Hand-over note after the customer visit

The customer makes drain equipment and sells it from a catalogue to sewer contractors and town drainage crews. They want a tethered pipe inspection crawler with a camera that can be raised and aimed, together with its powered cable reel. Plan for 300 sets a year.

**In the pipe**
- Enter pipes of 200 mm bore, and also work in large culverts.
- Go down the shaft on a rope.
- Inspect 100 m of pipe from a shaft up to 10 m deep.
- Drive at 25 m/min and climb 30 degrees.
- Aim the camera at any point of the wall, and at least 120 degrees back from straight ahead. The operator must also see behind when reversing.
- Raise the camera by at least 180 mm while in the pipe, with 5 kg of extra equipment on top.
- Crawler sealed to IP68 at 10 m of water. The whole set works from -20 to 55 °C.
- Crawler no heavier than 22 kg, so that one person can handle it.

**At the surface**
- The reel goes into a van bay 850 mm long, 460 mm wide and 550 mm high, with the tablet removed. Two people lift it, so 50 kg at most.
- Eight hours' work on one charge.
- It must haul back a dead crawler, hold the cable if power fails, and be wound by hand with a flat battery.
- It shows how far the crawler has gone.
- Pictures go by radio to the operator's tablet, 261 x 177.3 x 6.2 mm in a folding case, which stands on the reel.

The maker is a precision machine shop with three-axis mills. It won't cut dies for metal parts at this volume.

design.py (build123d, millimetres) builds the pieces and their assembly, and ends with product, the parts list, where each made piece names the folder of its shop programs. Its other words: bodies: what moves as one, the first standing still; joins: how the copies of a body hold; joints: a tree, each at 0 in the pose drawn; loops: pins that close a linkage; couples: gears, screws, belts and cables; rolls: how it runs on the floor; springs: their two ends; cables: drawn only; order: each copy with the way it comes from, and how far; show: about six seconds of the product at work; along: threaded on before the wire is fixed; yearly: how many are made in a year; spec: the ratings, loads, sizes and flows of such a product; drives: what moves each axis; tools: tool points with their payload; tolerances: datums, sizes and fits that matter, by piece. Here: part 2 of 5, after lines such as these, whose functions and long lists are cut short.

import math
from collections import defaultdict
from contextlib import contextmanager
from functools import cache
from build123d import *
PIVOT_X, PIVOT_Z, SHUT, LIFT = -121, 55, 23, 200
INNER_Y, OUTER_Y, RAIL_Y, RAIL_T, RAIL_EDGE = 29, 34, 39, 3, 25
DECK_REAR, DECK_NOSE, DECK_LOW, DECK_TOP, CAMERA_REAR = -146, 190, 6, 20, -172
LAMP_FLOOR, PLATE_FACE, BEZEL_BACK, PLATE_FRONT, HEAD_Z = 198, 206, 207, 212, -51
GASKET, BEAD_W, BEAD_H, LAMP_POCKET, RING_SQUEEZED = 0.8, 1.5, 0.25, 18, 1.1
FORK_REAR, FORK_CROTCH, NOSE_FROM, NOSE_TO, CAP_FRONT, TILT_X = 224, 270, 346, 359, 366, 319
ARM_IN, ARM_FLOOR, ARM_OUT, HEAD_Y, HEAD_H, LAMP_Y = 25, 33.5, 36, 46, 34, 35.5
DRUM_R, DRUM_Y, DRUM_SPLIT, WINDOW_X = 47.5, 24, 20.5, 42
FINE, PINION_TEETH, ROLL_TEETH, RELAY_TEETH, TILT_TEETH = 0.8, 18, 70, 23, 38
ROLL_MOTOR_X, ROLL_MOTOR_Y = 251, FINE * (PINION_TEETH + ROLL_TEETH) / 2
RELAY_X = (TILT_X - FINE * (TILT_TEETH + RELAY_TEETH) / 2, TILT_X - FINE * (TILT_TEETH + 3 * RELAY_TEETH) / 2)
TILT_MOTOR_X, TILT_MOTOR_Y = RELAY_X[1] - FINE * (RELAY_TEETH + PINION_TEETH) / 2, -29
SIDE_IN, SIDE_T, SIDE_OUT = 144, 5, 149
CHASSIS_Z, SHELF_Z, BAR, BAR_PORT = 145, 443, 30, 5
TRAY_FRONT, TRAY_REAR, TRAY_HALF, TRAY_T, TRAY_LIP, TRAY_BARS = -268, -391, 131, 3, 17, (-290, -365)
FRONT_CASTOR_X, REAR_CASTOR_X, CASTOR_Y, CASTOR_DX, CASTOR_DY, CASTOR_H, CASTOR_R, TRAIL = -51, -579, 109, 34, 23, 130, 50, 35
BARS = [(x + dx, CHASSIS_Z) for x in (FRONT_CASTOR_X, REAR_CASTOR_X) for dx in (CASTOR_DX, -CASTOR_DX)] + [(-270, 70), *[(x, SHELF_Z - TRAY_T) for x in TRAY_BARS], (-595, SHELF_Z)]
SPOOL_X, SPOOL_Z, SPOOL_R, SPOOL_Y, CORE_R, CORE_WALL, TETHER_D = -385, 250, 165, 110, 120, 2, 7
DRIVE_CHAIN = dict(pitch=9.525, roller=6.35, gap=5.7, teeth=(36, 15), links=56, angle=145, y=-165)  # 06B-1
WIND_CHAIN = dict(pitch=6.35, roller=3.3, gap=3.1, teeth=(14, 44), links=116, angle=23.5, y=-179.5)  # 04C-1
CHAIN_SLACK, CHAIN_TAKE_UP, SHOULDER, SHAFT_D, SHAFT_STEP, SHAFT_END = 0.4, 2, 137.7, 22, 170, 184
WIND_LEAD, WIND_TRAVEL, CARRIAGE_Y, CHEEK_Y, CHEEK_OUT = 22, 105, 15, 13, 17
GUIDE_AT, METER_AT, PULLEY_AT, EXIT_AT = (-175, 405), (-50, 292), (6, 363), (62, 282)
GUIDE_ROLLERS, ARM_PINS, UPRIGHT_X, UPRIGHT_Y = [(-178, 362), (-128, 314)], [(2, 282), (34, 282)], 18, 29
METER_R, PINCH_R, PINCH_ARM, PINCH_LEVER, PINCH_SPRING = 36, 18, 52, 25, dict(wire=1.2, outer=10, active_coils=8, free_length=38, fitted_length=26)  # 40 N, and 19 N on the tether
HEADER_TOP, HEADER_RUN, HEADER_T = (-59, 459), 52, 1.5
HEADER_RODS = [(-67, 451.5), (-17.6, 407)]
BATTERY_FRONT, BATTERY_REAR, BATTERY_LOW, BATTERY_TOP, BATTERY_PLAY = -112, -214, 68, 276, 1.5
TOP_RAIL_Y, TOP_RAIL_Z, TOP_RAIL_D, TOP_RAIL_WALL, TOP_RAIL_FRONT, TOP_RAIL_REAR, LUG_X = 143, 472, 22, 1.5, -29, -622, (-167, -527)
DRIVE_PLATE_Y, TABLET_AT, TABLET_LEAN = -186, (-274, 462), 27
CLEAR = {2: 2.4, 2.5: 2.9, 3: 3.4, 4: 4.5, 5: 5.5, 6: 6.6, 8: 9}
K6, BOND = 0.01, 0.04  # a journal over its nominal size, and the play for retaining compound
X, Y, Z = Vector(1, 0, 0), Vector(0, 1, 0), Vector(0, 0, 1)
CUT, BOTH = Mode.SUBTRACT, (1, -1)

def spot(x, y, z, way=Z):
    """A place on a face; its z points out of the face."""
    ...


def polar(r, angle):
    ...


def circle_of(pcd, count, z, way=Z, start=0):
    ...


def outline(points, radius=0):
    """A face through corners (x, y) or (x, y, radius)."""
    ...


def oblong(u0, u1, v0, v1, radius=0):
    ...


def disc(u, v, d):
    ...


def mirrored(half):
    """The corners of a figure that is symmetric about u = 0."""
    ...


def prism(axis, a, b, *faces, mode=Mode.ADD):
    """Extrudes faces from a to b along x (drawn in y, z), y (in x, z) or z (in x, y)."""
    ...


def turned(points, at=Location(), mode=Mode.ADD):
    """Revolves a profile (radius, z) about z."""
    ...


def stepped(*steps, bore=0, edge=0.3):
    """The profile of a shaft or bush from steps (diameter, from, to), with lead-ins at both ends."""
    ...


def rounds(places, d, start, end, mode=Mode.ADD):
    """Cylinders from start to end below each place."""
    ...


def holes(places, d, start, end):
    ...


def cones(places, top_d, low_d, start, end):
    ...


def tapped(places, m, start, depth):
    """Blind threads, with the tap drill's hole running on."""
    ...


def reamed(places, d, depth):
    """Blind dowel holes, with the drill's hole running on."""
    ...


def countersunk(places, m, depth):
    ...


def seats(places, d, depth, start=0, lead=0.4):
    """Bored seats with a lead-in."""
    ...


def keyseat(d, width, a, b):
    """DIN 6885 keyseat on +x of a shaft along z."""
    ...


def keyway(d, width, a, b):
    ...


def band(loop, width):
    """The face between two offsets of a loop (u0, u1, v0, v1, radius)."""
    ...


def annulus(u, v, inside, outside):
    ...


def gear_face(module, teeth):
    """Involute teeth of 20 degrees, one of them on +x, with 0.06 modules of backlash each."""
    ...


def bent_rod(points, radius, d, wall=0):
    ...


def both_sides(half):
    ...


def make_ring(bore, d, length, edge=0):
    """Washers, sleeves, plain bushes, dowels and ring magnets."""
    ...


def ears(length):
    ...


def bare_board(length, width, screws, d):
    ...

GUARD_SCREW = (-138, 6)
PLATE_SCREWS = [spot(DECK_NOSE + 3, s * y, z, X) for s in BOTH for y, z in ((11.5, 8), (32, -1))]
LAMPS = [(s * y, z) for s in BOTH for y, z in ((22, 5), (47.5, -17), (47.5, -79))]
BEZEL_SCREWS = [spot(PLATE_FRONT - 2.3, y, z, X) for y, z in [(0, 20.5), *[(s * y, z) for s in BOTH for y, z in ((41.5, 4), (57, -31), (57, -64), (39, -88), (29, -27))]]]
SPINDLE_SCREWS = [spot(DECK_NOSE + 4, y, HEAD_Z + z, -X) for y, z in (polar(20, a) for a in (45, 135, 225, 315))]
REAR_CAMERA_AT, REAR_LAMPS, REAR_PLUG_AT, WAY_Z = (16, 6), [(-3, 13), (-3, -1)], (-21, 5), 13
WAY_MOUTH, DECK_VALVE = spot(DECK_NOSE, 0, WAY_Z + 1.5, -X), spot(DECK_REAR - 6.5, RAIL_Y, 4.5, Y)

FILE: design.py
@cache
def make_lead_plug():
    """An angled plug, locked in its socket: the coiled lead leaves it downward along the guard."""
    with BuildPart() as plug:
        turned(stepped((12, -8, 0), (19, 0, 19), edge=1))
        turned([(0, -4), (10, -4, 3), (10, 30), (7, 32), (6, 46), (0, 46)], Plane((0, 0, 15), z_dir=(0, 1, 1.3)).location)
    return plug.part


@cache
def make_lead_guard():
    with BuildPart() as guard:
        prism("y", -RAIL_Y - RAIL_T, -50, outline([(-78, 15, 3), (-167, 17, 3), (-175, 5, 4), (-209, -11, 4), (-221, -9, 2), (-241, -17, 2), (-227, -50, 2), (-210, -50, 2), (-198, -38, 6), (-168, -23, 4), (-158, -28, 4), (-142, -22, 4), (-134, -10, 4), (-78, -10, 3)]))
        chamfer(guard.faces().sort_by(Axis.Y)[0].edges(), 1.2)
        holes([spot(PIVOT_X, -RAIL_Y - RAIL_T, 0, Y)], 15.2, 0, 2.5)
        holes([spot(PIVOT_X, -50, 0, -Y)], 10.5, 0, 8)
        holes([spot(GUARD_SCREW[0], -50, GUARD_SCREW[1], -Y)], 8, 0, 4)
        holes([spot(GUARD_SCREW[0], -50, GUARD_SCREW[1], -Y)], CLEAR[4], 0, 8)
    return guard.part


LIGHT_PLATE = mirrored([(29, 25, 6), (61, -7, 6), (61, -83, 6), (52, -92, 5), (35, -92, 2), (35, -68, 3.5), (26, -68, 5.2), (13, -81, 6)])


def lamp_room(grow=0):
    """The horseshoe of channels that joins the six lamps, the deck and the head's socket."""
    way = outline(mirrored([(26, 14, 4), (52.5, -13, 4), (52.5, -79, 3), (43, -79, 3), (43, -20, 4), (22, -3, 4), (6, -3, 4), (6, HEAD_Z - 6, 5.9)]))
    pockets = [*[(*p, LAMP_POCKET) for p in LAMPS], (0, HEAD_Z, 19), (0, WAY_Z - 0.5, 9)]
    return [Face(way.outer_wire().offset_2d(grow)) if grow else way, *[disc(y, z, d + 2 * grow) for y, z, d in pockets]]


@cache
def make_light_plate():
    with BuildPart() as plate:
        prism("x", DECK_NOSE, PLATE_FACE, outline(LIGHT_PLATE))
        prism("x", PLATE_FACE, BEZEL_BACK, *[disc(p.position.Y, p.position.Z, 7.5) for p in SPINDLE_SCREWS])  # the head is clamped on these, past the gasket
        prism("x", PLATE_FACE, PLATE_FACE + BEAD_H, *lamp_room(BEAD_W))  # only this bead squeezes the gasket, by a quarter
        prism("x", LAMP_FLOOR, BEZEL_BACK, *lamp_room(), mode=CUT)
        for s in BOTH:  # cooling notches in both flanks
            prism("x", DECK_NOSE, DECK_NOSE + 11, *[oblong(s * 61 - 2.5, s * 61 + 2.5, z - 4.5, z + 4.5, 2.4) for z in (-23, -40, -56, -73)], mode=CUT)
        holes(PLATE_SCREWS, 7.6, -14, 0)
        holes(PLATE_SCREWS, CLEAR[4], 0, 3)
        holes(SPINDLE_SCREWS, 8, -4, 0)
        holes(SPINDLE_SCREWS, CLEAR[4], 0, 14)
        tapped(BEZEL_SCREWS, 2.5, PLATE_FRONT - 2.3 - PLATE_FACE, 5.4)
        holes([WAY_MOUTH], 6, 0, 9)
        holes([WAY_MOUTH], 11, 0, 1.1)  # O-ring 8 x 1.5
    return plate.part


def light_plate_holes(a, b, lamp_d, screw_d):
    prism("x", a, b, disc(0, HEAD_Z, 18), *[disc(*p, lamp_d) for p in LAMPS], *[disc(p.position.Y, p.position.Z, CLEAR[2.5]) for p in BEZEL_SCREWS], *[disc(p.position.Y, p.position.Z, screw_d) for p in SPINDLE_SCREWS], mode=CUT)


@cache
def make_light_gasket():
    with BuildPart() as gasket:
        prism("x", PLATE_FACE, BEZEL_BACK, outline(LIGHT_PLATE))
        light_plate_holes(PLATE_FACE, PLATE_FRONT, LAMP_POCKET, 8.2)
    return gasket.part


@cache
def make_light_bezel():
    with BuildPart() as bezel:
        prism("x", BEZEL_BACK, PLATE_FRONT, outline(LIGHT_PLATE))
        chamfer(bezel.faces().sort_by(Axis.X)[-1].edges(), 0.8)
        light_plate_holes(PLATE_FACE, PLATE_FRONT, 14.3, CLEAR[4])
        cones([spot(PLATE_FRONT, *p, X) for p in LAMPS], 22.3, 14.3, 0, 4)
        holes(BEZEL_SCREWS, 5, -3, 0)
        prism("x", PLATE_FRONT - 1.1, PLATE_FRONT, annulus(0, HEAD_Z, 23.5, 27.5), mode=CUT)  # O-ring 24 x 1.5 under the spindle
    return bezel.part


@cache
def make_flood_lamp():
    r, shoulder = LAMP_POCKET / 2 - 0.15, BEZEL_BACK - RING_SQUEEZED - LAMP_FLOOR
    with BuildPart() as lamp:  # an O-ring 14 x 1.5 lies between its shoulder and the bezel
        turned([(0, 0), (r, 0), (r, 1.6), (5, 1.6), (r, 6.7), (r, shoulder), (7, shoulder), (7, 10.4, 1), (0, 10.4)])
    return lamp.part


@cache
def make_head_socket():
    with BuildPart() as jack:
        turned([(0, LAMP_FLOOR), (9.45, LAMP_FLOOR), (9.45, 205.5), (5.8, 205.5), (5.1, 204.8), (5.1, 201), (0, 201)])
        prism("z", 201, 204.5, oblong(-0.9, 0.9, 4.2, 5.5))
    return jack.part


@cache
def make_head_plug():
    with BuildPart() as plug:  # it mates as the head goes on
        turned(stepped((10, 201.2, 208), (12.6 - BOND, 208, PLATE_FRONT), edge=0.5))
        prism("z", 201, 206, oblong(-1.1, 1.1, 4, 6), mode=CUT)
    return plug.part


# ---------------------------------------------------------------- camera head
CHAMFER_Y, FLAT_Z = HEAD_Y - 14.5 * math.tan(math.radians(30)), HEAD_H - 14.5
ARM_LOOP, ARM_POCKET = (232, 342, -20, 20, 10), (234.5, 339.5, -17.5, 17.5, 7.5)
ARM_SCREWS = [spot(x, ARM_OUT + 3, z, Y) for x, z in [(228.2, 0), *[(x, s * 25.5) for x in (236, 286, 338) for s in BOTH]]]
HOUSING_SCREWS = circle_of(73, 4, FORK_REAR - 4, -Z, 45)
CAP_SCREWS = [spot(NOSE_TO + 4, LAMP_Y, s * 20, X) for s in BOTH]
BRACKET_FEET = [spot(ROLL_MOTOR_X - 1, ARM_FLOOR + 3.5, s * 12.8, Y) for s in BOTH]
SMALL_MOTOR_SCREWS = [spot(0, s * 5.5, 2.3) for s in BOTH]
ROLL_MOTOR, TILT_MOTOR = spot(ROLL_MOTOR_X, ROLL_MOTOR_Y, 0, -X), spot(TILT_MOTOR_X, TILT_MOTOR_Y, 0, -Y)
ALONG_X, ALONG_Y = spot(0, 0, 0, X), spot(0, 0, 0, Y)  # turned pieces are built about z, and laid by these
WHEEL_SCREWS, TRUNNION_SCREWS = circle_of(15, 3, 246), [spot(s * 5, 0, 0) for s in BOTH]
DRUM_LID_SCREWS = circle_of(81, 6, DRUM_Y - 2.1, start=30)
ZOOM_SCREWS, ZOOM_SEAT = [spot(s * 19, 0, -DRUM_Y, -Z) for s in BOTH], 4.2
GLASS = (-12, 12, -17.5, 17.5, 2.5)
HEAD_BOARD, HEAD_BOARD_HOLES = (42, 31), [(-18, -12.5), (18, 12.5)]
NOSE_RIBS, RIB_W, RIB_DEEP, RIB_END, RIB_SAW, FINS = (349, 352.5, 356), 1.5, 1.2, 10.5, 20, (251, 267)
RIB_FLOOR = [(HEAD_Y - RIB_DEEP, RIB_END), (HEAD_Y - RIB_DEEP, FLAT_Z), (CHAMFER_Y - RIB_DEEP, HEAD_H)]  # the grooves run out short of the pressure lamp's seat
PRESSURE_LAMP, HEAD_LAMP_BACK = spot(NOSE_RIBS[1], HEAD_Y, 0, Y), NOSE_TO - 3
RING_FROM, RING_TO, LEAD_BORE, WHEEL_FLOOR = 212.5, 231.5, 7, 247  # slip ring, and the way of its leads
ARM_PLUG = (274, 294, 10, 17)
TILT_STOPS = [spot(TILT_X + polar(14.7, a)[0], ARM_FLOOR, polar(14.7, a)[1], Y) for a in (-62.5, -117.5)]  # met at 137 degrees
MOTOR_SHAFT, MOTOR_FLAT = 3, 1
PINION_BORE, PINION_FLAT = MOTOR_SHAFT + BOND, MOTOR_FLAT + BOND / 2


def arm_section(s, inner):
    return outline([(s * y, z) for y, z in ((inner, -HEAD_H), (CHAMFER_Y, -HEAD_H), (HEAD_Y, -FLAT_Z), (HEAD_Y, FLAT_Z), (CHAMFER_Y, HEAD_H), (inner, HEAD_H))])


def lamp_window(s, grow):
    return oblong(s * LAMP_Y - 6.5 - grow, s * LAMP_Y + 6.5 + grow, -13.5 - grow, 13.5 + grow, 6.5 + grow)


def small_motor_seat(motor):
    """Pilot, shaft hole and sunk screws for a 16 mm gear motor, in a wall of 4.5."""
    holes([motor], 3.6, -4.5, 0)
    holes([motor], 6.05, -1.5, 0)
    holes([motor * p for p in SMALL_MOTOR_SCREWS], CLEAR[2], 0, 2.3)
    holes([motor * p for p in SMALL_MOTOR_SCREWS], 4.2, -2.2, 0)


@cache
def make_fork():
    with BuildPart() as fork:
        prism("z", -HEAD_H, HEAD_H, outline([(FORK_REAR, -ARM_OUT), (NOSE_FROM, -ARM_OUT), (NOSE_FROM, -ARM_IN), (FORK_CROTCH, -ARM_IN, 5), (FORK_CROTCH, ARM_IN, 5), (NOSE_FROM, ARM_IN), (NOSE_FROM, ARM_OUT), (FORK_REAR, ARM_OUT)]))
        for s in BOTH:
            prism("x", NOSE_FROM, NOSE_TO, arm_section(s, ARM_IN))
            prism("x", *FINS, outline(mirrored([(23, s * HEAD_H), (16, s * (HEAD_H + 7))])))
            prism("x", *FINS, *[oblong(y - 1.6, y + 1.6, s * (HEAD_H + 2), s * 45) for y in (-13, -6.5, 6.5, 13)], mode=CUT)  # cooling fins
            for x in NOSE_RIBS:
                for t in BOTH:
                    groove = outline([(s * y, t * z) for y, z in (*RIB_FLOOR, (50, HEAD_H), (50, RIB_END))])
                    prism("x", x - RIB_W / 2, x + RIB_W / 2, groove, disc(s * (HEAD_Y - RIB_DEEP + RIB_SAW / 2), t * RIB_END, RIB_SAW), mode=CUT)
            prism("y", s * ARM_FLOOR, s * ARM_OUT, oblong(*ARM_POCKET), mode=CUT)
            prism("x", HEAD_LAMP_BACK, NOSE_TO, lamp_window(s, 0.6), mode=CUT)
        turn = [Location(), Rot(180, 0, 0)]
        holes([t * spot(HEAD_LAMP_BACK, 33, 0, X) for t in turn], 3, 0, HEAD_LAMP_BACK - 335)  # the lamps' wires
        holes([t * spot(335.5, ARM_FLOOR, 0, Y) for t in turn], 6.5, 0, 2.5)
        holes([t * spot(259, ARM_FLOOR, 13.5, Y) for t in turn], 6.5, 0, 17)
        holes([t * spot(TILT_X, ARM_FLOOR, 0, Y) for t in turn], 21, 0, ARM_FLOOR - ARM_IN)  # lip seal 15 x 21 x 3
        seats([t * spot(TILT_X, ARM_FLOOR, 0, Y) for t in turn], 24, 5)  # 6802
        tapped([t * p for t in turn for p in ARM_SCREWS], 2.5, 3, 3.8)
        tapped([t * p for t in turn for p in CAP_SCREWS], 3, 4, 7)
        tapped([t * PRESSURE_LAMP for t in turn], 5, 0, 11)  # opens into the lamps' wire hole
        seats([spot(FORK_REAR, 0, 0, -X)], 59, WHEEL_FLOOR - FORK_REAR, lead=0.8)  # roll wheel and housing
        holes([spot(FORK_REAR, 0, 0, -X)], 50, 0, 40.5)
        tapped([ALONG_X * p for p in HOUSING_SCREWS], 3, 4, 7)
        prism("y", 26.7, ARM_OUT, oblong(238, 299, -9, 9, 4), mode=CUT)  # roll motor
        tapped(BRACKET_FEET, 2.5, 3.5, 3.4)
        holes([TILT_MOTOR], 16.5, 0, 66)
        small_motor_seat(TILT_MOTOR)
        reamed([spot(x, -ARM_FLOOR, 0, -Y) for x in RELAY_X], 4, 6)
        reamed(TILT_STOPS, 3, 4.3)
    return fork.part


@cache
def make_arm_cover():
    with BuildPart() as cover:
        prism("x", FORK_REAR, NOSE_FROM - 0.2, arm_section(1, ARM_OUT))
        prism("y", ARM_OUT, HEAD_Y - 2, oblong(*ARM_POCKET), mode=CUT)
        prism("y", ARM_OUT, ARM_OUT + 1.1, band(ARM_LOOP, 2), mode=CUT)
        prism("y", HEAD_Y - 0.4, HEAD_Y, oblong(299, 339, -12.5, 12.5, 7), mode=CUT)
        holes(ARM_SCREWS, 5, -8, 0)
        holes(ARM_SCREWS, CLEAR[2.5], 0, 3)
    return cover.part


@cache
def make_lamp_cap():
    with BuildPart() as cap:
        prism("x", NOSE_TO, CAP_FRONT, arm_section(1, ARM_IN))
        prism("y", 0, 50, *[outline([(NOSE_TO + 1, s * HEAD_H), (CAP_FRONT, s * (HEAD_H - 6)), (CAP_FRONT, s * HEAD_H)]) for s in BOTH], mode=CUT)
        prism("z", -40, 40, outline([(CAP_FRONT - 2, HEAD_Y), (CAP_FRONT, HEAD_Y - 2), (CAP_FRONT, HEAD_Y)]), mode=CUT)
        prism("x", NOSE_TO, CAP_FRONT, lamp_window(1, 0), mode=CUT)
        holes(CAP_SCREWS, 6.2, -3, 0)
        holes(CAP_SCREWS, CLEAR[3], 0, 4)
    return cap.part


@cache
def make_head_lamp():
    with BuildPart() as lamp:
        prism("x", HEAD_LAMP_BACK, NOSE_TO, lamp_window(1, 0.5))
        for s in BOTH:
            turned([(0, 0), (6.2, 0), (6.2, 6, 2), (0, 6)], spot(NOSE_TO, LAMP_Y, s * 6.8, X))
    return lamp.part


@cache
def make_pressure_lamp():
    with BuildPart() as lamp:
        turned([(0, -8), (2.5, -8), (2.5, 3.2, 1.5), (0, 3.2)])
        prism("z", 0, 1.8, outline([polar(8 / math.sqrt(3), 60 * k) for k in range(6)]))
    return lamp.part


@cache
def make_spindle():
    with BuildPart() as spindle:
        turned([(6.3, 208), (8.68, 208), (8.98, 208.3), (8.98, PLATE_FRONT), (26, PLATE_FRONT), (26, 219), (12.5, 219), (12.5, 224.2), (11.7, 225.5), (10 + K6 / 2, 225.5), (10 + K6 / 2, 241.6), (9.7, 241.9), (LEAD_BORE / 2, 241.9), (LEAD_BORE / 2, RING_TO), (6.3, RING_TO)])
        holes(circle_of(40, 4, 219, start=45), 4, 0, 7)
        tapped(WHEEL_SCREWS, 3, 4.1, 7)
    return spindle.part


@cache
def make_slip_ring():
    with BuildPart() as ring:
        turned([(0, RING_FROM), (6.25, RING_FROM), (6.25, RING_TO), (2.05, RING_TO), (2.05, RING_TO - 8), (0, RING_TO - 8)])
    return ring.part


@cache
def make_slip_rotor():
    return make_ring(3.4, 4, 12)


@cache
def make_lead_tube():
    """It turns with the fork, drives the slip ring's rotor and keeps the leads off the fixed spindle and wheel"""
    with BuildPart() as tube:
        turned([(2.2, RING_TO + 1), (2.8, RING_TO + 1), (3.1, RING_TO + 1.5), (3.1, WHEEL_FLOOR - 0.7), (26.5, WHEEL_FLOOR - 0.7), (26.5, WHEEL_FLOOR), (24.9, WHEEL_FLOOR), (24.9, WHEEL_FLOOR + 0.8), (2.2, WHEEL_FLOOR + 0.8, 1.6)])
    return tube.part


@cache
def make_arm_plug():
    with BuildPart() as plug:  # both halves, mated
        prism("y", ARM_FLOOR, ARM_FLOOR + 8, oblong(*ARM_PLUG, 0.5))
    return plug.part


@cache
def make_roll_housing():
    with BuildPart() as housing:
        prism("z", FORK_REAR - 4, FORK_REAR, oblong(-32, 32, -32, 32, 6))
        turned([(0, FORK_REAR), (29.48, FORK_REAR), (29.48, 225.5), (28.35, 225.5), (28.35, 227.5), (29.48, 227.5), (29.48, 228.6), (29.08, 229), (20, 229), (20, 241), (0, 241)])
        holes([spot(0, 0, 241)], 29, 0, 21)
        seats([spot(0, 0, 241)], 32, 7.1)  # 6804; the rib is 0.1 thinner than the spacer of the inner rings
        holes([spot(0, 0, 220, -Z)], 32, 0, 12.5)
        seats([spot(0, 0, 220, -Z)], 35, 5)  # lip seal 25 x 35 x 4
        holes(HOUSING_SCREWS, CLEAR[3], 0, 4)
    return housing.part


@cache
def make_roll_wheel():
    with BuildPart() as wheel:
        prism("z", 242, 246, gear_face(FINE, ROLL_TEETH))
        rounds([spot(0, 0, 242)], 23.6, 0, 1)
        holes([spot(0, 0, 241, -Z)], 20.03, 0, 1.2)
        holes([spot(0, 0, 246)], LEAD_BORE, 0, 5)
        countersunk(WHEEL_SCREWS, 3, 4)
    return wheel.part


@cache
def make_head_motor():
    with BuildPart() as motor:
        turned([(1.55, 1.4), (3, 1.4), (3, 0), (8, 0), (8, -20), (7.8, -20), (7.8, -39), (7, -39), (7, -44), (0, -44), (0, -4), (1.55, -4)])
        holes(SMALL_MOTOR_SCREWS, 2, 2.3, 6.8)
    return motor.part


@cache
def make_head_motor_shaft():
    with BuildPart() as shaft:
        turned(stepped((MOTOR_SHAFT, -3.9, 10), edge=0.2))
        prism("z", 3, 10, oblong(MOTOR_FLAT, 2, -2, 2), mode=CUT)
    return shaft.part


@cache
def make_head_pinion():
    with BuildPart() as pinion:
        prism("z", 5, 10, gear_face(FINE, PINION_TEETH))
        prism("z", 5, 10, disc(0, 0, PINION_BORE) & oblong(-2, PINION_FLAT, -2, 2), mode=CUT)
    return pinion.part


@cache
def make_roll_motor_bracket():
    with BuildPart() as bracket:
        prism("x", ROLL_MOTOR_X - 4.5, ROLL_MOTOR_X + 2.5, outline([(29, -3, 1), (ARM_FLOOR, -7.7, 3.1), (ARM_FLOOR, -16.5), (ARM_FLOOR + 3.5, -16.5), (ARM_FLOOR + 3.5, -9.6), (41.5, -9.6, 1), (41.5, 9.6, 1), (ARM_FLOOR + 3.5, 9.6), (ARM_FLOOR + 3.5, 16.5), (ARM_FLOOR, 16.5), (ARM_FLOOR, 7.7, 3.1), (29, 3, 1)]))
        prism("y", 20, 50, oblong(ROLL_MOTOR_X, 260, -9.6, 9.6), mode=CUT)
        small_motor_seat(ROLL_MOTOR)
        holes(BRACKET_FEET, CLEAR[2.5], 0, 3.5)
    return bracket.part


@cache
def make_tilt_idler():
    with BuildPart() as idler:
        turned(stepped((8, ARM_FLOOR + 0.1, HEAD_Y - 2.2)))
        prism("z", ARM_FLOOR + 1, ARM_FLOOR + 5.5, gear_face(FINE, RELAY_TEETH))
        holes([spot(0, 0, HEAD_Y)], 4.04, 0, 13)
    return idler.part


def trunnion(top):
    turned([(0, DRUM_Y - 2), (7.2, DRUM_Y - 2), (7.5 + K6 / 2, DRUM_Y - 1.7), (7.5 + K6 / 2, ARM_FLOOR), (8.9, ARM_FLOOR), (8.9, top), (0, top)])


@cache
def make_tilt_gear():
    with BuildPart() as gear:
        trunnion(ARM_FLOOR + 1)
        prism("z", ARM_FLOOR + 1, ARM_FLOOR + 5.5, gear_face(FINE, TILT_TEETH))
        holes([Pos(0, 0, ARM_FLOOR + 4) * p for p in TRUNNION_SCREWS], 5, -2, 0)
        holes([Pos(0, 0, ARM_FLOOR + 4) * p for p in TRUNNION_SCREWS], CLEAR[2.5], 0, 16)
    return gear.part


@cache
def make_hollow_trunnion():
    with BuildPart() as pin:
        trunnion(ARM_FLOOR + 4)
        prism("z", ARM_FLOOR + 0.5, ARM_FLOOR + 4, outline([(-7.7, -4.4), (0, -18, 2.5), (7.7, -4.4)]))  # meets the stops before the wires twist too far
        holes([spot(0, 0, ARM_FLOOR + 4)], 5, 0, 16)
        holes([Pos(0, 0, ARM_FLOOR + 4) * p for p in TRUNNION_SCREWS], CLEAR[2.5], 0, 16)
    return pin.part


def trunnion_seat(s):
    seats([spot(0, 0, s * DRUM_Y, s * Z)], 15 + BOND, 2, lead=0.3)
    holes([spot(p.position.X, 0, s * DRUM_Y, s * Z) for p in TRUNNION_SCREWS], 2.5, 0, 7)


@cache
def make_camera_drum():
    """Built about its tilt axis z; it looks along x, and -y is up."""
    with BuildPart() as drum:
        turned([(0, -DRUM_Y), (41, -DRUM_Y), (44.5, -DRUM_SPLIT), (46.5, -9), (DRUM_R, -8), (DRUM_R, 8), (46.5, 9), (44.5, DRUM_SPLIT), (37.5, DRUM_SPLIT), (37, DRUM_SPLIT - 0.5), (37, -17), (0, -17)])
        prism("z", -30, 30, oblong(WINDOW_X, 50, -30, 30), mode=CUT)
        prism("x", WINDOW_X - 2.5, WINDOW_X, oblong(-13.5, 13.5, -19, 19, 4), mode=CUT)
        prism("x", 30, WINDOW_X, oblong(-10.5, 10.5, -15.5, 15.5, 3.5), mode=CUT)
        trunnion_seat(-1)
        holes(ZOOM_SCREWS, 8, 0, ZOOM_SEAT)
        holes(ZOOM_SCREWS, CLEAR[3], 0, 7)
        tapped(DRUM_LID_SCREWS, 2, DRUM_Y - 2.1 - DRUM_SPLIT, 5.4)
        holes([spot(0, -DRUM_R, 0, -Y)], 11, 0, 1.5)  # fill valve
        holes([spot(0, -DRUM_R, 0, -Y)], 6, 0, 11)
    return drum.part


@cache
def make_drum_lid():
    with BuildPart() as lid:
        turned([(0, 17), (36.68, 17), (36.98, 17.3), (36.98, 17.9), (35.85, 17.9), (35.85, 19.9), (36.98, 19.9), (36.98, DRUM_SPLIT), (44.5, DRUM_SPLIT), (43.4, DRUM_Y), (0, DRUM_Y)])
        prism("z", -30, 30, oblong(WINDOW_X, 50, -30, 30), mode=CUT)
        trunnion_seat(1)
        holes([spot(0, 0, DRUM_Y)], 5, 0, 7)
        holes(DRUM_LID_SCREWS, 4.2, -3, 0)
        holes(DRUM_LID_SCREWS, CLEAR[2], 0, 2)
    return lid.part

@cache
def make_window():
    with BuildPart() as window:
        prism("x", WINDOW_X - 2.5, WINDOW_X, oblong(*GLASS))
    return window.part


@cache
def make_window_frame():
    with BuildPart() as frame:
        prism("x", WINDOW_X - 2.5, WINDOW_X, Face(oblong(-13.4, 13.4, -18.9, 18.9, 3.9).outer_wire(), [oblong(*GLASS).outer_wire()]))
    return frame.part


@cache
def make_zoom_camera():
    with BuildPart() as camera:
        prism("z", -17, 13, oblong(-27, 26, -16, 16, 2))
        turned([(0, 26), (12.5, 26), (12.5, 33.5), (10.5, 33.5), (9, 31.5), (0, 32.5)], ALONG_X)
        posts = [spot(x, -18, y - 0.5, -Y) for x, y in HEAD_BOARD_HOLES]
        rounds(posts, 4.6, 0, 6)
        holes(posts, 2, 0, 5)
        holes(ZOOM_SCREWS, 3, 7, 15)
    return camera.part


@cache
def make_head_board():
    return bare_board(*HEAD_BOARD, HEAD_BOARD_HOLES, 2.2)


# ---------------------------------------------------------------- reel
def chain_layout(chain):
    """Centre distance, and the chain's pins in a frame with the drum's sprocket at the origin and the other on +x."""
    pitch, (n1, n2), links = chain["pitch"], chain["teeth"], chain["links"]
    r1, r2 = (pitch / 2 / math.sin(math.pi / n) for n in (n1, n2))
    apart = pitch * links / 2
    for _ in range(20):
        a = math.asin((r1 - r2) / apart)
        apart = (links - n1 * (0.5 + a / math.pi) - n2 * (0.5 - a / math.pi)) * pitch / 2 / math.cos(a)
    run, wrap, lean = apart * math.cos(a) / pitch, n2 * (0.5 - a / math.pi), math.degrees(a)
    apart -= CHAIN_SLACK
    pins, step = [], apart * math.cos(a) / run  # the slack is drawn taken up along the runs
    for s in range(links):
        if s < run:
            pins.append(Vector(polar(r1, 90 - lean)) + Vector(polar(s * step, -lean)))
        elif s < run + wrap:
            pins.append(Vector(apart, 0) + Vector(polar(r2, 90 - lean - (s - run) * 360 / n2)))
        elif s < 2 * run + wrap:
            pins.append(Vector(apart, 0) + Vector(polar(r2, lean - 90)) - Vector(polar((s - run - wrap) * step, lean)))
        else:
            pins.append(Vector(polar(r1, lean - 90 - (s - 2 * run - wrap) * 360 / n1)))
    phases = (90 - lean + chain["angle"], 90 - lean - (math.ceil(run) - run) * 360 / n2 + chain["angle"])
    dx, dz = polar(apart, chain["angle"])
    return dict(apart=apart, pins=pins, radii=(r1, r2), lean=lean, phases=phases, far=(SPOOL_X + dx, SPOOL_Z + dz))


WIND_AT, GEARMOTOR_AT = chain_layout(WIND_CHAIN)["far"], chain_layout(DRIVE_CHAIN)["far"]
HOOD_SCREWS = [*[(-122 - 90 * k, 451) for k in range(6)], (-65, 399), (-65, 307), (-140, 215.5), (-223, 175), *[(-311 - 90 * k, 157) for k in range(4)], (-608, 198), (-608, 350)]
DRIVE_POSTS = [(-548, 300), (-548, 372), (-455, 205), (-345, 308)]
PANEL_SCREWS, STRAP_SCREWS, CLIP_AT = [(-223, 85), (-122, 83)], [(-226, 200), (-100, 200)], (-330, 105)
REEL_BOARD, REEL_BOARD_AT, REEL_BOARD_HOLES = (90, 56), (-274, 216), [(x, y) for x in (-41, 41) for y in (-24, 24)]
REEL_MODULES = {"Tether converter": ((-287, 398), (64, 60, 34)), "Access point": ((-180, 268), (50, 30, 18)), "Contactor": ((-510, 236), (36, 30, 30))}
BUTTONS = {"Stop button": (228, 22.3), "Power switch": (272, 19.2)}
HOOD_GLAND_X, HOOD_DRAIN_X, HOOD_BUTTON_Y, CLUTCH_Y, BAY_SCREWS = -520, -290, -192, -205, (-60, 60)
READER_WAY, SWITCH_WAY, CRANK_REST, CRANK_SWITCH = (-100, 295), (-578, 400), (-575, 390), (-575, 300)
TRAY_SCREWS = [spot(x, s * 80, SHELF_Z + BAR / 2) for s in BOTH for x in TRAY_BARS]


def housing_screws(x, z):
    return [(x + dx, z + dz) for dx, dz in (polar(22.5, a) for a in (0, 120, 240))]


def on_side(points, s=-1):
    return [spot(x, s * SIDE_OUT, z, s * Y) for x, z in points]


def side_plate(s):
    notch = [(0, 184, 3), (-12, 186, 3), (-12, 197, 3), (0, 201, 3)] if s < 0 else []  # in the near plate only
    prism("y", s * SIDE_IN, s * SIDE_OUT, outline([(0, 130, 3), *notch, (0, 262, 8), (-44, 264, 8), (-48, 369, 8), (-7, 370, 8), (-6, 407, 8), (-57, 460, 8), (-622, 460, 8), (-640, 255, 30), (-632, 130, 8),
                                                   (-470, 130, 15), (-400, 54, 15), (-111, 54, 10), (-37, 130, 8)]))
    countersunk(on_side([*BARS, GUIDE_AT, *[(x, 443) for x in LUG_X]], s), 6, SIDE_T)
    holes(on_side(HEADER_RODS, s), CLEAR[5], 0, SIDE_T)
    holes(on_side([(SPOOL_X, SPOOL_Z), WIND_AT], s), 38.2, 0, SIDE_T)
    holes(on_side([*housing_screws(SPOOL_X, SPOOL_Z), *housing_screws(*WIND_AT)], s), CLEAR[4], 0, SIDE_T)


@cache
def make_near_plate():
    with BuildPart() as plate:
        side_plate(-1)
        prism("y", -SIDE_IN, -SIDE_OUT, oblong(-206, -133, 70, 169, 8), mode=CUT)
        holes(on_side(PANEL_SCREWS), CLEAR[4], 0, SIDE_T)
        holes(on_side([*HOOD_SCREWS, CLIP_AT]), 5, 0, SIDE_T)
        holes(on_side(DRIVE_POSTS), CLEAR[6], 0, SIDE_T)
        holes(on_side([(REEL_BOARD_AT[0] + x, REEL_BOARD_AT[1] + y) for x, y in REEL_BOARD_HOLES]), 3, 0, SIDE_T)
        holes(on_side([(x + p.position.X, z) for (x, z), size in REEL_MODULES.values() for p in ears(size[0])]), 3, 0, SIDE_T)
        holes(on_side([READER_WAY, SWITCH_WAY]), 10, 0, SIDE_T)  # glands of the encoder's and the crank switch's leads
    return plate.part


@cache
def make_far_plate():
    with BuildPart() as plate:
        side_plate(1)
        sector = outline([(48, -14, 8), (128, -62, 10), (128, 62, 10), (48, 14, 8)])
        prism("y", SIDE_IN, SIDE_OUT, oblong(BATTERY_REAR + 1, BATTERY_FRONT - 1, BATTERY_LOW + 1, BATTERY_TOP - 1, 4), oblong(-97, -66, 335, 405, 15), oblong(-90, -80, 180, 220, 3),
              *[Pos(SPOOL_X, SPOOL_Z) * Rot(0, 0, a) * sector for a in (75, 195, 315)], mode=CUT)
        holes(on_side(STRAP_SCREWS, 1), 5, 0, SIDE_T)
        holes(on_side([CRANK_REST], 1), 6, 0, SIDE_T)
        holes(on_side([CRANK_SWITCH], 1), 10, 0, SIDE_T)
    return plate.part


def bar_section():
    """30 x 30 with four slots of 8."""
    slot = [(BAR / 2, -4.1), (12.8, -4.1), (12.8, -8), (10.6, -8), (6, -3.4), (6, 3.4), (10.6, 8), (12.8, 8), (12.8, 4.1), (BAR / 2, 4.1), (BAR / 2, 14), (14, BAR / 2)]
    return [(round(v.X, 3), round(v.Y, 3)) for k in range(4) for v in (Vector(p).rotate(Axis.Z, 90 * k) for p in slot)]


BAR_BOLTS = [s * CASTOR_Y + t * CASTOR_DY for s in BOTH for t in BOTH]


def cross_member(bolts):
    with BuildPart() as bar:
        prism("z", -SIDE_IN, SIDE_IN, Face(outline(bar_section()).outer_wire(), [disc(0, 0, BAR_PORT).outer_wire()]))
        holes([spot(0, 0, s * SIDE_IN, s * Z) for s in BOTH], 6, 0, 8.5 if bolts else 13)
        if bolts:
            holes([spot(0, BAR / 2, z, Y) for z in BAR_BOLTS], CLEAR[6], 0, BAR)
    return bar.part


@cache
def make_castor_bar():
    return cross_member(True)


@cache
def make_cross_bar():
    return cross_member(False)


@cache
def make_slot_nut(m):
    with BuildPart() as nut:
        prism("y", -8, 8, outline(mirrored([(3.9, 1.5), (3.9, 0), (7.4, 0), (7.4, -2.2), (4, -5.4)])))
        holes([spot(0, 0, 2)], m, 0, 8)
    return nut.part


def rod(d, half, m, depth):
    turned(stepped((d, -half, half), edge=0.5))
    tapped([spot(0, 0, s * half, s * Z) for s in BOTH], m, 0, depth)


HEADER_SCREWS = (-100, 100)


@cache
def make_header_rod():
    with BuildPart() as bar:
        rod(12, SIDE_IN, 5, 12.5)
        holes([spot(6, 0, z, X) for z in HEADER_SCREWS], 4, 0, 12)
    return bar.part


@cache
def make_guide_rod():
    with BuildPart() as bar:
        rod(16, SIDE_IN, 6, 12.5)
    return bar.part


@cache
def make_tie_rod():
    with BuildPart() as bar:
        rod(12, SPOOL_Y, 6, 14.5)
    return bar.part


@cache
def make_drive_post():
    with BuildPart() as post:
        rod(12, (-DRIVE_PLATE_Y - SIDE_OUT) / 2, 6, 14)
    return post.part


HEADER_FACE, HEADER_LIP = HEADER_RUN * math.sqrt(2), 17
HEADER_HOLES = [Rot(0, -45, 0) * spot(HEADER_RODS[0][0] - HEADER_TOP[0], y, 0) for y in HEADER_SCREWS]


@cache
def make_header():
    """Its face lies on z = 0 and runs down the slope along x."""
    t, (dx, dz) = HEADER_T, polar(HEADER_LIP, 225)
    with BuildPart() as header:
        prism("y", -SIDE_IN + 0.5, SIDE_IN - 0.5, outline([(dx, dz), (0, 0, 2 * t), (HEADER_FACE, 0, 2 * t), (HEADER_FACE, -HEADER_LIP), (HEADER_FACE - t, -HEADER_LIP), (HEADER_FACE - t, -t, t), (t * math.tan(math.pi / 8), -t, t), (dx + t / math.sqrt(2), dz - t / math.sqrt(2))]))
        holes(HEADER_HOLES, CLEAR[4], 0, t)
    return header.part


BAY_T, BAY_LIP, BAY_HALF, BAY_SPACER = 1.5, 15, 140, (12, BAR, 240)


@cache
def make_bay_spacer():
    thick, high, long = BAY_SPACER
    with BuildPart() as bar:  # backs the bay's wall against the battery's weight
        prism("z", -long / 2, long / 2, oblong(-thick / 2, thick / 2, -high / 2, high / 2))
        holes([spot(thick / 2, 0, z, X) for z in BAY_SCREWS], CLEAR[6], 0, thick)
    return bar.part


@cache
def make_battery_bay():
    t, front, rear = BAY_T, BATTERY_FRONT, BATTERY_REAR
    half = lambda z, s: [(rear + t, z - s * BAY_LIP), (rear + t, z - s * t, t), (front - t, z - s * t, t)]
    back = lambda z, s: [(front, z, 2 * t), (rear, z, 2 * t), (rear, z - s * BAY_LIP)]
    with BuildPart() as bay:
        prism("y", -BAY_HALF, BAY_HALF, outline([*half(BATTERY_TOP, 1), *half(BATTERY_LOW, -1)[::-1], *back(BATTERY_LOW, -1)[::-1], *back(BATTERY_TOP, 1)]))
        holes([spot(front, y, CHASSIS_Z, X) for y in BAY_SCREWS], CLEAR[6], 0, t)
    return bay.part


@cache
def make_battery():
    face, gap = SIDE_OUT - 2, BAY_T + BATTERY_PLAY
    with BuildPart() as pack:
        prism("y", -141, face, oblong(BATTERY_REAR + gap, BATTERY_FRONT - gap, BATTERY_LOW + BAY_T, BATTERY_TOP - gap - BATTERY_PLAY, 6))
        prism("y", -150, 150, oblong(BATTERY_FRONT - 9, BATTERY_FRONT, CHASSIS_Z - 10, CHASSIS_Z + 10), mode=CUT)
        prism("y", -141, -122, oblong(-205, -113, 75, 170, 6), mode=CUT)
        prism("y", face - 45, face, oblong(-203, -125, 86, 176, 8), mode=CUT)  # a hand's room round the sunk handle
        prism("z", 86, 176, oblong(-172, -156, face - 14, face - 1, 5))
    return pack.part


@cache
def make_battery_strap():
    with BuildPart() as strap:
        prism("y", SIDE_OUT, SIDE_OUT + 3, oblong(STRAP_SCREWS[0][0] - 9, STRAP_SCREWS[1][0] + 9, 185, 215, 5))
        holes(on_side(STRAP_SCREWS, 1), CLEAR[5], -3, 0)
    return strap.part


@cache
def make_battery_pad():
    with BuildPart() as pad:  # squeezed by a third
        prism("y", SIDE_OUT - 3, SIDE_OUT, oblong(BATTERY_REAR + 10, BATTERY_FRONT - 10, 185, 215))
    return pad.part


GAUGE_AT, CHARGE_AT, PIGTAIL_AT = (-162, 145), (-186, 112), (-154, 112)


@cache
def make_battery_panel():
    with BuildPart() as panel:
        prism("y", -SIDE_IN, -SIDE_IN + 3, outline([(-232, 64), (-114, 64), (-114, 178), (-212, 178), (-232, 160)], 5))
        prism("y", -SIDE_IN, -SIDE_IN + 3, disc(*CHARGE_AT, 16), disc(*PIGTAIL_AT, 16.2), oblong(GAUGE_AT[0] - 15, GAUGE_AT[0] + 15, GAUGE_AT[1] - 8, GAUGE_AT[1] + 8, 1), *[disc(*p, CLEAR[4]) for p in PANEL_SCREWS], mode=CUT)
    return panel.part


@cache
def make_gauge():
    with BuildPart() as gauge:
        prism("z", -12, 0, oblong(-15, 15, -8, 8, 1))
        prism("z", 0, 1.5, oblong(-18, 18, -11, 11, 3))
        rounds([spot(11, -3, 2.3)], 7, 0, 1)
        rounds([spot(x, -3, 1.9) for x in range(-12, 4, 5)], 3, 0, 1)
    return gauge.part


@cache
def make_charge_socket():
    with BuildPart() as jack:
        turned([(0, -14), (8, -14), (8, 0), (10, 0), (10, 2), (8, 2), (8, 9), (6.3, 9), (6.3, 1), (0, 1)])
    return jack.part


@cache
def make_inline_plug():
    with BuildPart() as plug:
        turned([(0, -44), (5.5, -44), (6.5, -28), (9, -26), (11.5, -4), (13, -4, 1), (13, 8, 1), (11, 8), (9.5, 26), (7, 28), (5.5, 44), (0, 44)])
    return plug.part


@cache
def make_cable_clip():
    with BuildPart() as clip:
        prism("z", 0, 1.5, oblong(-6, 6, -6, 12, 2))
        prism("x", -6, 6, annulus(13, 5.5, 8, 11))
        holes([spot(0, 0, 1.5)], CLEAR[5], 0, 1.5)
    return clip.part


@cache
def make_bearing_housing():
    with BuildPart() as housing:
        turned([(16.4, 138), (27, 138), (27, SIDE_IN), (19, SIDE_IN), (19, 149.6), (18.6, 150), (13, 150), (13, 147), (16, 147), (16, 138.4)])  # 6002 or 6804
        holes(circle_of(45, 3, SIDE_IN), 4, 0, 6)
    return housing.part


CRANK_Y, SPROCKET_KEY, SLIP_SLEEVE = 155, 151.5, (10, 8)
CLAMP_R, CLAMP_H, CLAMP_PITCH, GROMMET_HOLE = 85, 27, 20, 11  # the tether's anchor
ANCHOR_Y = SPOOL_Y - CLAMP_H / 2


@cache
def make_drum_shaft():
    """Along z = y of the reel: the winding torque enters by the 20 mm journal, and the last step drives only the level wind"""
    with BuildPart() as shaft:
        turned(stepped((15 + K6, -SHAFT_END, -SHAFT_STEP), (20 + K6, -SHAFT_STEP, -SHOULDER - 2), (SHAFT_D, -SHOULDER - 2, SHOULDER), (15 + K6, SHOULDER, CRANK_Y + 5.8), edge=0.5))
        prism("z", CRANK_Y, CRANK_Y + 6, oblong(5.5, 9, -9, 9), oblong(-9, -5.5, -9, 9), mode=CUT)
        keyseat(20, 6, -SPROCKET_KEY - 18, -SPROCKET_KEY)
        for s in BOTH:
            keyseat(SHAFT_D, 6, s * 123 - 10, s * 123 + 10)
        holes([spot(0, 0, -SHAFT_END, -Z)], 7, 0, SHAFT_END - ANCHOR_Y + 4)
        seats([spot(0, 0, -SHAFT_END, -Z)], *SLIP_SLEEVE)
        holes([spot(-SHAFT_D / 2, 0, -ANCHOR_Y - 1, -X)], 9, 0, SHAFT_D / 2)
        tapped([spot(0, 0, CRANK_Y + 5.8)], 6, 0, 14)
    return shaft.part


HUB_SCREWS, TIE_SCREWS = circle_of(54, 4, SPOOL_Y, -Z, 45), circle_of(2 * CORE_R - 16, 4, SPOOL_Y + 3, start=45)
CLAMP_SCREWS, GROMMET_AT = [spot(-CLAMP_R, s * CLAMP_PITCH / 2, SPOOL_Y - CLAMP_H, -Z) for s in BOTH], spot(-CORE_R, 0, ANCHOR_Y, -X)


@cache
def make_drum_hub():
    with BuildPart() as hub:
        turned(stepped((36, SPOOL_Y, SPOOL_Y + 3), (70, SPOOL_Y + 3, SPOOL_Y + 12), (36, SPOOL_Y + 12, 136), bore=SHAFT_D + 0.02, edge=0.5))
        keyway(SHAFT_D, 6, SPOOL_Y, 136)
        holes(HUB_SCREWS, 6, 3, 12)
        holes([spot(18, 0, 128, X)], 6, 0, 5)
    return hub.part


def flange_disc():
    prism("z", SPOOL_Y, SPOOL_Y + 3, annulus(0, 0, 36.2, 2 * SPOOL_R))
    holes([*HUB_SCREWS, *TIE_SCREWS], CLEAR[6], 0, 3)


@cache
def make_drum_flange():
    """It runs behind the closed near plate; the tether's anchor is reached through its windows."""
    window = outline([(46, -16, 6), (92, -52, 8), (92, 52, 8), (46, 16, 6)])
    with BuildPart() as flange:
        flange_disc()
        prism("z", SPOOL_Y, SPOOL_Y + 3, *[Rot(0, 0, 45 + 90 * k) * window for k in range(4)], mode=CUT)
        holes(CLAMP_SCREWS, CLEAR[6], CLAMP_H, CLAMP_H + 3)
    return flange.part


@cache
def make_far_drum_flange():
    with BuildPart() as flange:  # plain, so that nothing shears past the far plate's openings
        flange_disc()
    return flange.part


@cache
def make_tether_clamp():
    with BuildPart() as clamp:  # both halves, drawn shut on the tether's jacket and braid
        prism("z", SPOOL_Y - CLAMP_H, SPOOL_Y, oblong(-CLAMP_R - 15, -CLAMP_R + 15, -17, 17, 2))
        prism("x", -CORE_R, 0, disc(0, ANCHOR_Y, 6.4), mode=CUT)
        holes(CLAMP_SCREWS, CLEAR[6], 0, CLAMP_H)
    return clamp.part


@cache
def make_drum_core():
    with BuildPart() as core:
        prism("z", -SPOOL_Y, SPOOL_Y, annulus(0, 0, 2 * (CORE_R - CORE_WALL), 2 * CORE_R))
        holes([GROMMET_AT], GROMMET_HOLE, 0, 4)
    return core.part


@cache
def make_tether_coil():
    """120 m of tether in five layers, of which the last three turns always stay on the drum."""
    turns, top = 31, CORE_R + 4.3 * TETHER_D
    step = 2 * (SPOOL_Y - 0.2) / turns
    at = lambda r, k: Vector(r, 0, 0.2 - SPOOL_Y + k * step)
    crests = [Edge.make_three_point_arc(at(top - 2.6, k), at(top, k + 0.5), at(top - 2.6, k + 1)) for k in range(turns)]
    with BuildPart() as coil:
        revolve(Face(Wire([*crests, *Wire.make_polygon([at(top - 2.6, turns), at(CORE_R, turns), at(CORE_R, 0), at(top - 2.6, 0)], close=False).edges()])), axis=Axis.Z)
        holes([GROMMET_AT], 16, -2.5, 1)
    return coil.part


@cache
def make_hand_crank():
    with BuildPart() as crank:
        prism("z", CRANK_Y, CRANK_Y + 6, outline([(-16, -17, 15), (160, -10, 9), (160, 10, 9), (-16, 17, 15)]))
        prism("z", CRANK_Y, CRANK_Y + 6, oblong(-5.6, 5.6, -7.7, 7.7, 1), disc(148, 0, 6), mode=CUT)
    return crank.part


@cache
def make_thumb_screw():
    with BuildPart() as screw:
        turned(stepped((6, -12, 0), (24, 0, 5), edge=0.5))
    return screw.part


@cache
def make_crank_handle():
    with BuildPart() as handle:  # folded
        turned(stepped((6, -6, 0), (16, 0, 17), edge=0.5))
        turned([(0, 0), (6, 0), (6, 14), (8, 30, 20), (8, 80, 5), (0, 80)], spot(0, 0, 9, -X))
    return handle.part


@cache
def make_crank_switch():
    with BuildPart() as switch:  # its plunger is drawn pressed in by the stowed crank
        turned(stepped((10, -26, -1), (4, -1, 0)))
    return switch.part


# Chain, its end, the hub's ends and diameter, the bore, the key's width and the set screw's place
SPROCKETS = {"Drum sprocket": (DRIVE_CHAIN, 0, 151, SHAFT_STEP, 36, 20, 6, 155), "Motor sprocket": (DRIVE_CHAIN, 1, 162, 180, 32, 15, 5, 176),
             "Pickoff sprocket": (WIND_CHAIN, 0, SHAFT_STEP + 0.2, SHAFT_END, 22, 15, 0, 173.5), "Wind sprocket": (WIND_CHAIN, 1, 168, SHAFT_END, 34, 15, 5, 172)}


def set_screw_of(sprocket):
    """Thread, length, and the place where its tip meets the shaft."""
    hub, bore, _, z = SPROCKETS[sprocket][4:]
    return *((5, 8) if hub > 30 else (4, 4)), spot(0, (bore + K6) / 2, z, Y)


@cache
def make_sprocket(name):
    """Along z = -y of the reel, with its keyway on +x."""
    (chain, which, low, high, hub, bore, key_width, _), (m, _, tip) = SPROCKETS[name], set_screw_of(name)
    layout, teeth, r = chain_layout(chain), chain["teeth"][which], 0.53 * chain["roller"]
    pitch_r, half = layout["radii"][which], chain["gap"] / 2 - 0.2
    gap = outline([(pitch_r + 2 * r, -2.31 * r), (pitch_r - 2 * r, 0, r), (pitch_r + 2 * r, 2.31 * r)])
    with BuildPart() as wheel:
        prism("z", -chain["y"] - half, -chain["y"] + half, disc(0, 0, 2 * pitch_r + 1.1 * r))
        prism("z", -chain["y"] - half, -chain["y"] + half, *[Rot(0, 0, layout["phases"][which] + 360 * k / teeth) * gap for k in range(teeth)], mode=CUT)
        prism("z", low, high, disc(0, 0, hub))
        prism("z", low, high, disc(0, 0, bore + 0.03), mode=CUT)
        if key_width:
            keyway(bore, key_width, low, high)
        holes([tip], m, -hub / 2, 1)
    return wheel.part


def roller_chain(chain):
    layout, half, thick = chain_layout(chain), chain["gap"] / 2, 0.22 * chain["pitch"]
    (r1, r2), lean, apart = layout["radii"], layout["lean"], layout["apart"]

    def loop(grow):
        a, b = ([Vector(x, 0) + Vector(polar(r + grow, t)) for t in turns] for x, r, turns in ((0, r1, (90 - lean, 180, lean - 90)), (apart, r2, (lean - 90, 0, 90 - lean))))
        return Wire([Edge.make_three_point_arc(*a), Edge.make_line(a[2], b[0]), Edge.make_three_point_arc(*b), Edge.make_line(b[2], a[0])])

    with BuildPart() as links:
        for s in BOTH:
            prism("z", s * half, s * (half + thick), Face(loop(0.43 * chain["pitch"]), [loop(-0.43 * chain["pitch"])]))
        prism("z", -half, half, *[disc(p.X, p.Y, chain["roller"]) for p in layout["pins"]])
    return links.part


@cache
def make_drive_chain():
    return roller_chain(DRIVE_CHAIN)  # its plates are drawn as bands


@cache
def make_wind_chain():
    return roller_chain(WIND_CHAIN)  # its plates are drawn as bands


CLUTCH_PIN, CLUTCH_ROD, MOTOR_TAIL = spot(-36, 0, -CLUTCH_Y, -X), 70, 168
GEARMOTOR_SCREWS, RING_SCREWS = circle_of(76, 4, -DRIVE_PLATE_Y, -Z, 45), [spot(s * 17, 0, 6.5 - DRIVE_PLATE_Y) for s in BOTH]


@cache
def make_drive_plate():
    slot = lambda x, z, d: Pos(GEARMOTOR_AT[0] + x, GEARMOTOR_AT[1] + z) * Rot(0, 0, DRIVE_CHAIN["angle"]) * oblong(-d / 2 - CHAIN_TAKE_UP, d / 2 + CHAIN_TAKE_UP, -d / 2, d / 2, d / 2)
    with BuildPart() as plate:  # the motor slides in its slots to set the chain
        prism("y", DRIVE_PLATE_Y, DRIVE_PLATE_Y - 4, outline([(-560, 384), (-560, 280), (-462, 192), (-400, 192), (-332, 250), (-332, 322), (-440, 322), (-466, 340), (-466, 384)], 8))
        prism("y", DRIVE_PLATE_Y, DRIVE_PLATE_Y - 4, slot(0, 0, 34.3), disc(SPOOL_X, SPOOL_Z, 12), *[disc(*p, CLEAR[6]) for p in DRIVE_POSTS], *[slot(p.position.X, p.position.Y, CLEAR[5]) for p in GEARMOTOR_SCREWS],
              *[disc(SPOOL_X + p.position.X, SPOOL_Z, 4) for p in RING_SCREWS], mode=CUT)
    return plate.part


@cache
def make_drum_motor():
    """Along z = -y of the reel"""
    with BuildPart() as motor:
        prism("z", 190, 229, oblong(-36, 38, -36, 58, 12))
        rounds([spot(0, 0, 190)], 34, 0, 4)
        turned([(0, 38), (27, 38, 2), (27, 140, 2), (22, 140), (22, MOTOR_TAIL - 6, 3), (10, MOTOR_TAIL - 6), (10, MOTOR_TAIL), (0, MOTOR_TAIL)], spot(0, 41, 203, X))  # motor, brake and encoder
        holes([CLUTCH_PIN], 6, 0, 10)
        holes([spot(0, 0, 186, -Z)], 15.1, 0, 24)
        holes(GEARMOTOR_SCREWS, 5, 4, 15)
    return motor.part


@cache
def make_clutch_knob():
    with BuildPart() as knob:  # pulled and turned, it frees the drum for the crank
        turned([(0, -8), (3, -8), (3, CLUTCH_ROD - 4), (7, CLUTCH_ROD - 4), (7, CLUTCH_ROD + 4, 3), (16, CLUTCH_ROD + 8, 2), (16, CLUTCH_ROD + 16, 4), (0, CLUTCH_ROD + 16)])
    return knob.part


@cache
def make_drum_motor_shaft():
    with BuildPart() as shaft:
        turned(stepped((15 + K6, 162, 209.9), edge=0.5))
        keyseat(15, 5, 165, 177)
    return shaft.part


@cache
def make_drum_slip_ring():
    with BuildPart() as ring:
        turned([(3.6, 190), (22, 190), (22, 192.5), (11, 192.5), (11, 220, 1), (0, 220), (0, 205), (3.6, 205)])
        holes(RING_SCREWS, CLEAR[4], 0, 2.5)
    return ring.part


@cache
def make_drum_slip_rotor():
    return make_ring(5.2, 6.9, 29)


@cache
def make_wind_screw():
    """Along z = -y of the reel; its crossed grooves are drawn as leaning rings"""
    lean, count = math.degrees(math.atan(WIND_LEAD / 4 / 11)), round(2 * WIND_TRAVEL / WIND_LEAD)
    with BuildPart() as screw:
        turned(stepped((15 + K6, -147, -SHOULDER), (20, -SHOULDER, -130), (22, -130, 130), (20, 130, SHOULDER), (15 + K6, SHOULDER, SHAFT_END), edge=0.5))
        groove = Solid.extrude(Pos(0, 0, -1.6) * annulus(0, 0, 19.6, 30), (0, 0, 3.2))
        for s in BOTH:
            with Locations(*[Pos(0, 0, (k - count / 2) * WIND_LEAD) * Rot(s * lean, 0, 0) for k in range(count + 1)]):
                add(groove, mode=CUT)
        keyseat(15, 5, 170, 182)
    return screw.part


NUT_SCREWS = [(WIND_AT[0] + s * 13, WIND_AT[1] + 21) for s in BOTH]


@cache
def make_wind_follower():
    with BuildPart() as nut:
        prism("y", -CHEEK_Y, CHEEK_Y, oblong(WIND_AT[0] - 20, WIND_AT[0] + 20, WIND_AT[1] - 16, WIND_AT[1] + 29, 3))
        prism("y", -CHEEK_Y, CHEEK_Y, disc(*WIND_AT, 22.1), *[disc(*p, 4) for p in NUT_SCREWS], mode=CUT)
    return nut.part


ROLLER_PINS, MAGNET_SEAT = [*GUIDE_ROLLERS, METER_AT], (9.05, 8, 19.05, 11)
READER_SCREWS = [(METER_AT[0] + s * 11, METER_AT[1] + 30) for s in BOTH]
PINCH_AT = (METER_AT[0] - PINCH_ARM, METER_AT[1] + METER_R + TETHER_D + PINCH_R)  # the yoke's pivot
PINCH_SLOT, SPRING_FOOT, SEAT_SCREWS = 12, 4, [(14, 18), (14, 32)]
SEAT_HOLES = [(PINCH_AT[0] + u, PINCH_AT[1] + v) for u, v in SEAT_SCREWS]


@cache
def make_carriage_plate():
    with BuildPart() as plate:
        prism("z", CHEEK_Y, CHEEK_OUT, outline([(-198, 345, 8), (-165, 299, 8), (-66, 298, 5), (-66, 274, 5), (41, 274, 3), (41, 290, 2), (-9, 290, 3), (-9, 339, 3), (26, 339, 3), (26, 372, 4), (14, 392, 4), (-90, 394, 10), (-150, 422, 10), (-198, 422, 12)]))
        prism("z", CHEEK_Y, CHEEK_OUT, disc(*WIND_AT, 25), disc(*GUIDE_AT, 20.1), disc(METER_AT[0], METER_AT[1] + 15, 9), *[disc(*p, CLEAR[4]) for p in (*ROLLER_PINS, *ARM_PINS, *NUT_SCREWS, *SEAT_HOLES, PULLEY_AT, PINCH_AT)], disc(PULLEY_AT[0], PULLEY_AT[1] - 18, 4), *[disc(*p, 3) for p in READER_SCREWS], mode=CUT)
    return plate.part


@cache
def make_guide_bush():
    with BuildPart() as bush:
        turned(stepped((20, -CHEEK_OUT, -CHEEK_Y), (24, -CHEEK_Y, CHEEK_Y), (20, CHEEK_Y, CHEEK_OUT), bore=16.2))
    return bush.part


@cache
def make_roller_pin():
    with BuildPart() as pin:
        turned(stepped((8, -CHEEK_Y, CHEEK_Y)))
        tapped([spot(0, 0, s * CHEEK_Y, s * Z) for s in BOTH], 4, 0, 10.2)
    return pin.part


@cache
def make_exit_pin():
    with BuildPart() as pin:
        rod(8, 38, 4, 9)
    return pin.part


def roller(half_profile):
    with BuildPart() as wheel:
        turned([(4.1, -half_profile[-1][1]), *[(r, -z, *f) for r, z, *f in reversed(half_profile)], *half_profile, (4.1, half_profile[-1][1])])
    return wheel.part


@cache
def make_guide_roller():
    return roller([(16, 3), (20, 7), (20, 12.6, 1)])


@cache
def make_top_pulley():
    return roller([(14, 3.5), (24, 7.5), (24, 12.6, 1.5)])


@cache
def make_upright_roller():
    return roller([(25, 23.5, 2)])


@cache
def make_exit_roller():
    return roller([(15, 24), (20, 29), (20, 37.6, 2)])


@cache
def make_measuring_wheel():
    r0, z0, r1, z1 = MAGNET_SEAT  # the hub grips the ring when warm, the rim when cold, and the cheek keeps it in
    with BuildPart() as wheel:
        turned([(4.1, -12.6), (r0, -12.6), (r0, -11), (42, -11, 1), (42, -7), (METER_R, -4), (METER_R, 4), (42, 7), (42, 11, 1), (r0, 11), (r0, 12.6), (4.1, 12.6)])
        prism("z", z0, z1, annulus(0, 0, 2 * r0, 2 * r1), mode=CUT)
    return wheel.part


@cache
def make_pinch_roller():
    return roller([(PINCH_R, PINCH_SLOT / 2 - 0.2, 1)])


@cache
def make_pinch_yoke():
    with BuildPart() as yoke:
        prism("y", -12.6, 12.6, oblong(-7, PINCH_ARM + 7, -7, 7, 7))
        prism("z", -7, 7, oblong(PINCH_ARM - PINCH_R - 2, PINCH_ARM + 12, -PINCH_SLOT / 2, PINCH_SLOT / 2, 2.1), mode=CUT)
        holes([spot(0, 12.6, 0, Y)], 8.1, 0, 25.2)
        holes([spot(PINCH_ARM, 12.6, 0, Y)], 8, 0, 25.2)
        holes([spot(PINCH_LEVER, 0, 7)], 10.5, 0, 7 - SPRING_FOOT)
    return yoke.part


@cache
def make_pinch_spring():
    return make_ring(PINCH_SPRING["outer"] - 2 * PINCH_SPRING["wire"], PINCH_SPRING["outer"], PINCH_SPRING["fitted_length"])


@cache
def make_spring_seat():
    low = 11
    with BuildPart() as seat:
        prism("y", -CHEEK_Y, CHEEK_Y, oblong(8, 33, low, 38, 2))
        holes([spot(PINCH_LEVER, 0, low, -Z)], 10.5, 0, SPRING_FOOT + PINCH_SPRING["fitted_length"] - low)
        holes([spot(u, CHEEK_Y, v, Y) for u, v in SEAT_SCREWS], 4, 0, 2 * CHEEK_Y)
    return seat.part


@cache
def make_encoder_reader():
    with BuildPart() as reader:
        prism("y", CHEEK_OUT, CHEEK_Y + 11, oblong(METER_AT[0] - 16, METER_AT[0] + 16, METER_AT[1] + 8, METER_AT[1] + 35, 3))
        prism("y", CHEEK_Y - 1.2, CHEEK_OUT, disc(METER_AT[0], METER_AT[1] + 15, 8.5))
        prism("y", 0, 30, *[disc(*p, CLEAR[3]) for p in READER_SCREWS], mode=CUT)
    return reader.part


@cache
def make_roller_arm():
    with BuildPart() as arm:
        prism("z", -8, 8, outline([(-6, CHEEK_OUT), (40, CHEEK_OUT), (40, 38, 3), (EXIT_AT[0] + 8, 38), (EXIT_AT[0] + 8, 42), (-6, 42, 2)]))
        holes([spot(x, 42, 0, Y) for x, z in (*ARM_PINS, EXIT_AT)], CLEAR[4], 0, 26)
        holes([spot(UPRIGHT_X, UPRIGHT_Y, 8)], 6, 0, 16)
    return arm.part


@cache
def make_roller_hanger():
    with BuildPart() as hanger:
        prism("z", -16, 16, oblong(0, 26, CHEEK_OUT, 37, 2))
        holes([spot(UPRIGHT_X, UPRIGHT_Y, 16)], 8, 0, 32)
        holes([spot(PULLEY_AT[0], 37, s * 9, Y) for s in BOTH], 8, 0, 4)
        holes([spot(PULLEY_AT[0], 37, s * 9, Y) for s in BOTH], CLEAR[4], 0, 21)
    return hanger.part


TOP_RAIL = both_sides([(TOP_RAIL_REAR, TOP_RAIL_Y, TOP_RAIL_Z), (TOP_RAIL_FRONT, TOP_RAIL_Y, TOP_RAIL_Z)])


@cache
def make_top_rail():
    return bent_rod(TOP_RAIL, 2 * TOP_RAIL_D, TOP_RAIL_D, TOP_RAIL_WALL)


@cache
def make_rail_lug():
    with BuildPart() as lug:
        prism("z", -3, 3, outline([(-14, -11, 6), (14, -11, 6), (14, 18), (-14, 18)]))
        holes([spot(0, 0, 3)], 6, 0, 6)
    return lug.part


@cache
def make_tube_plug():
    with BuildPart() as plug:
        turned([(0, 2), (11, 2, 1.5), (11, 0), (9.55, 0), (9.55, -12), (7.5, -12), (7.5, -1), (0, -1)])
    return plug.part
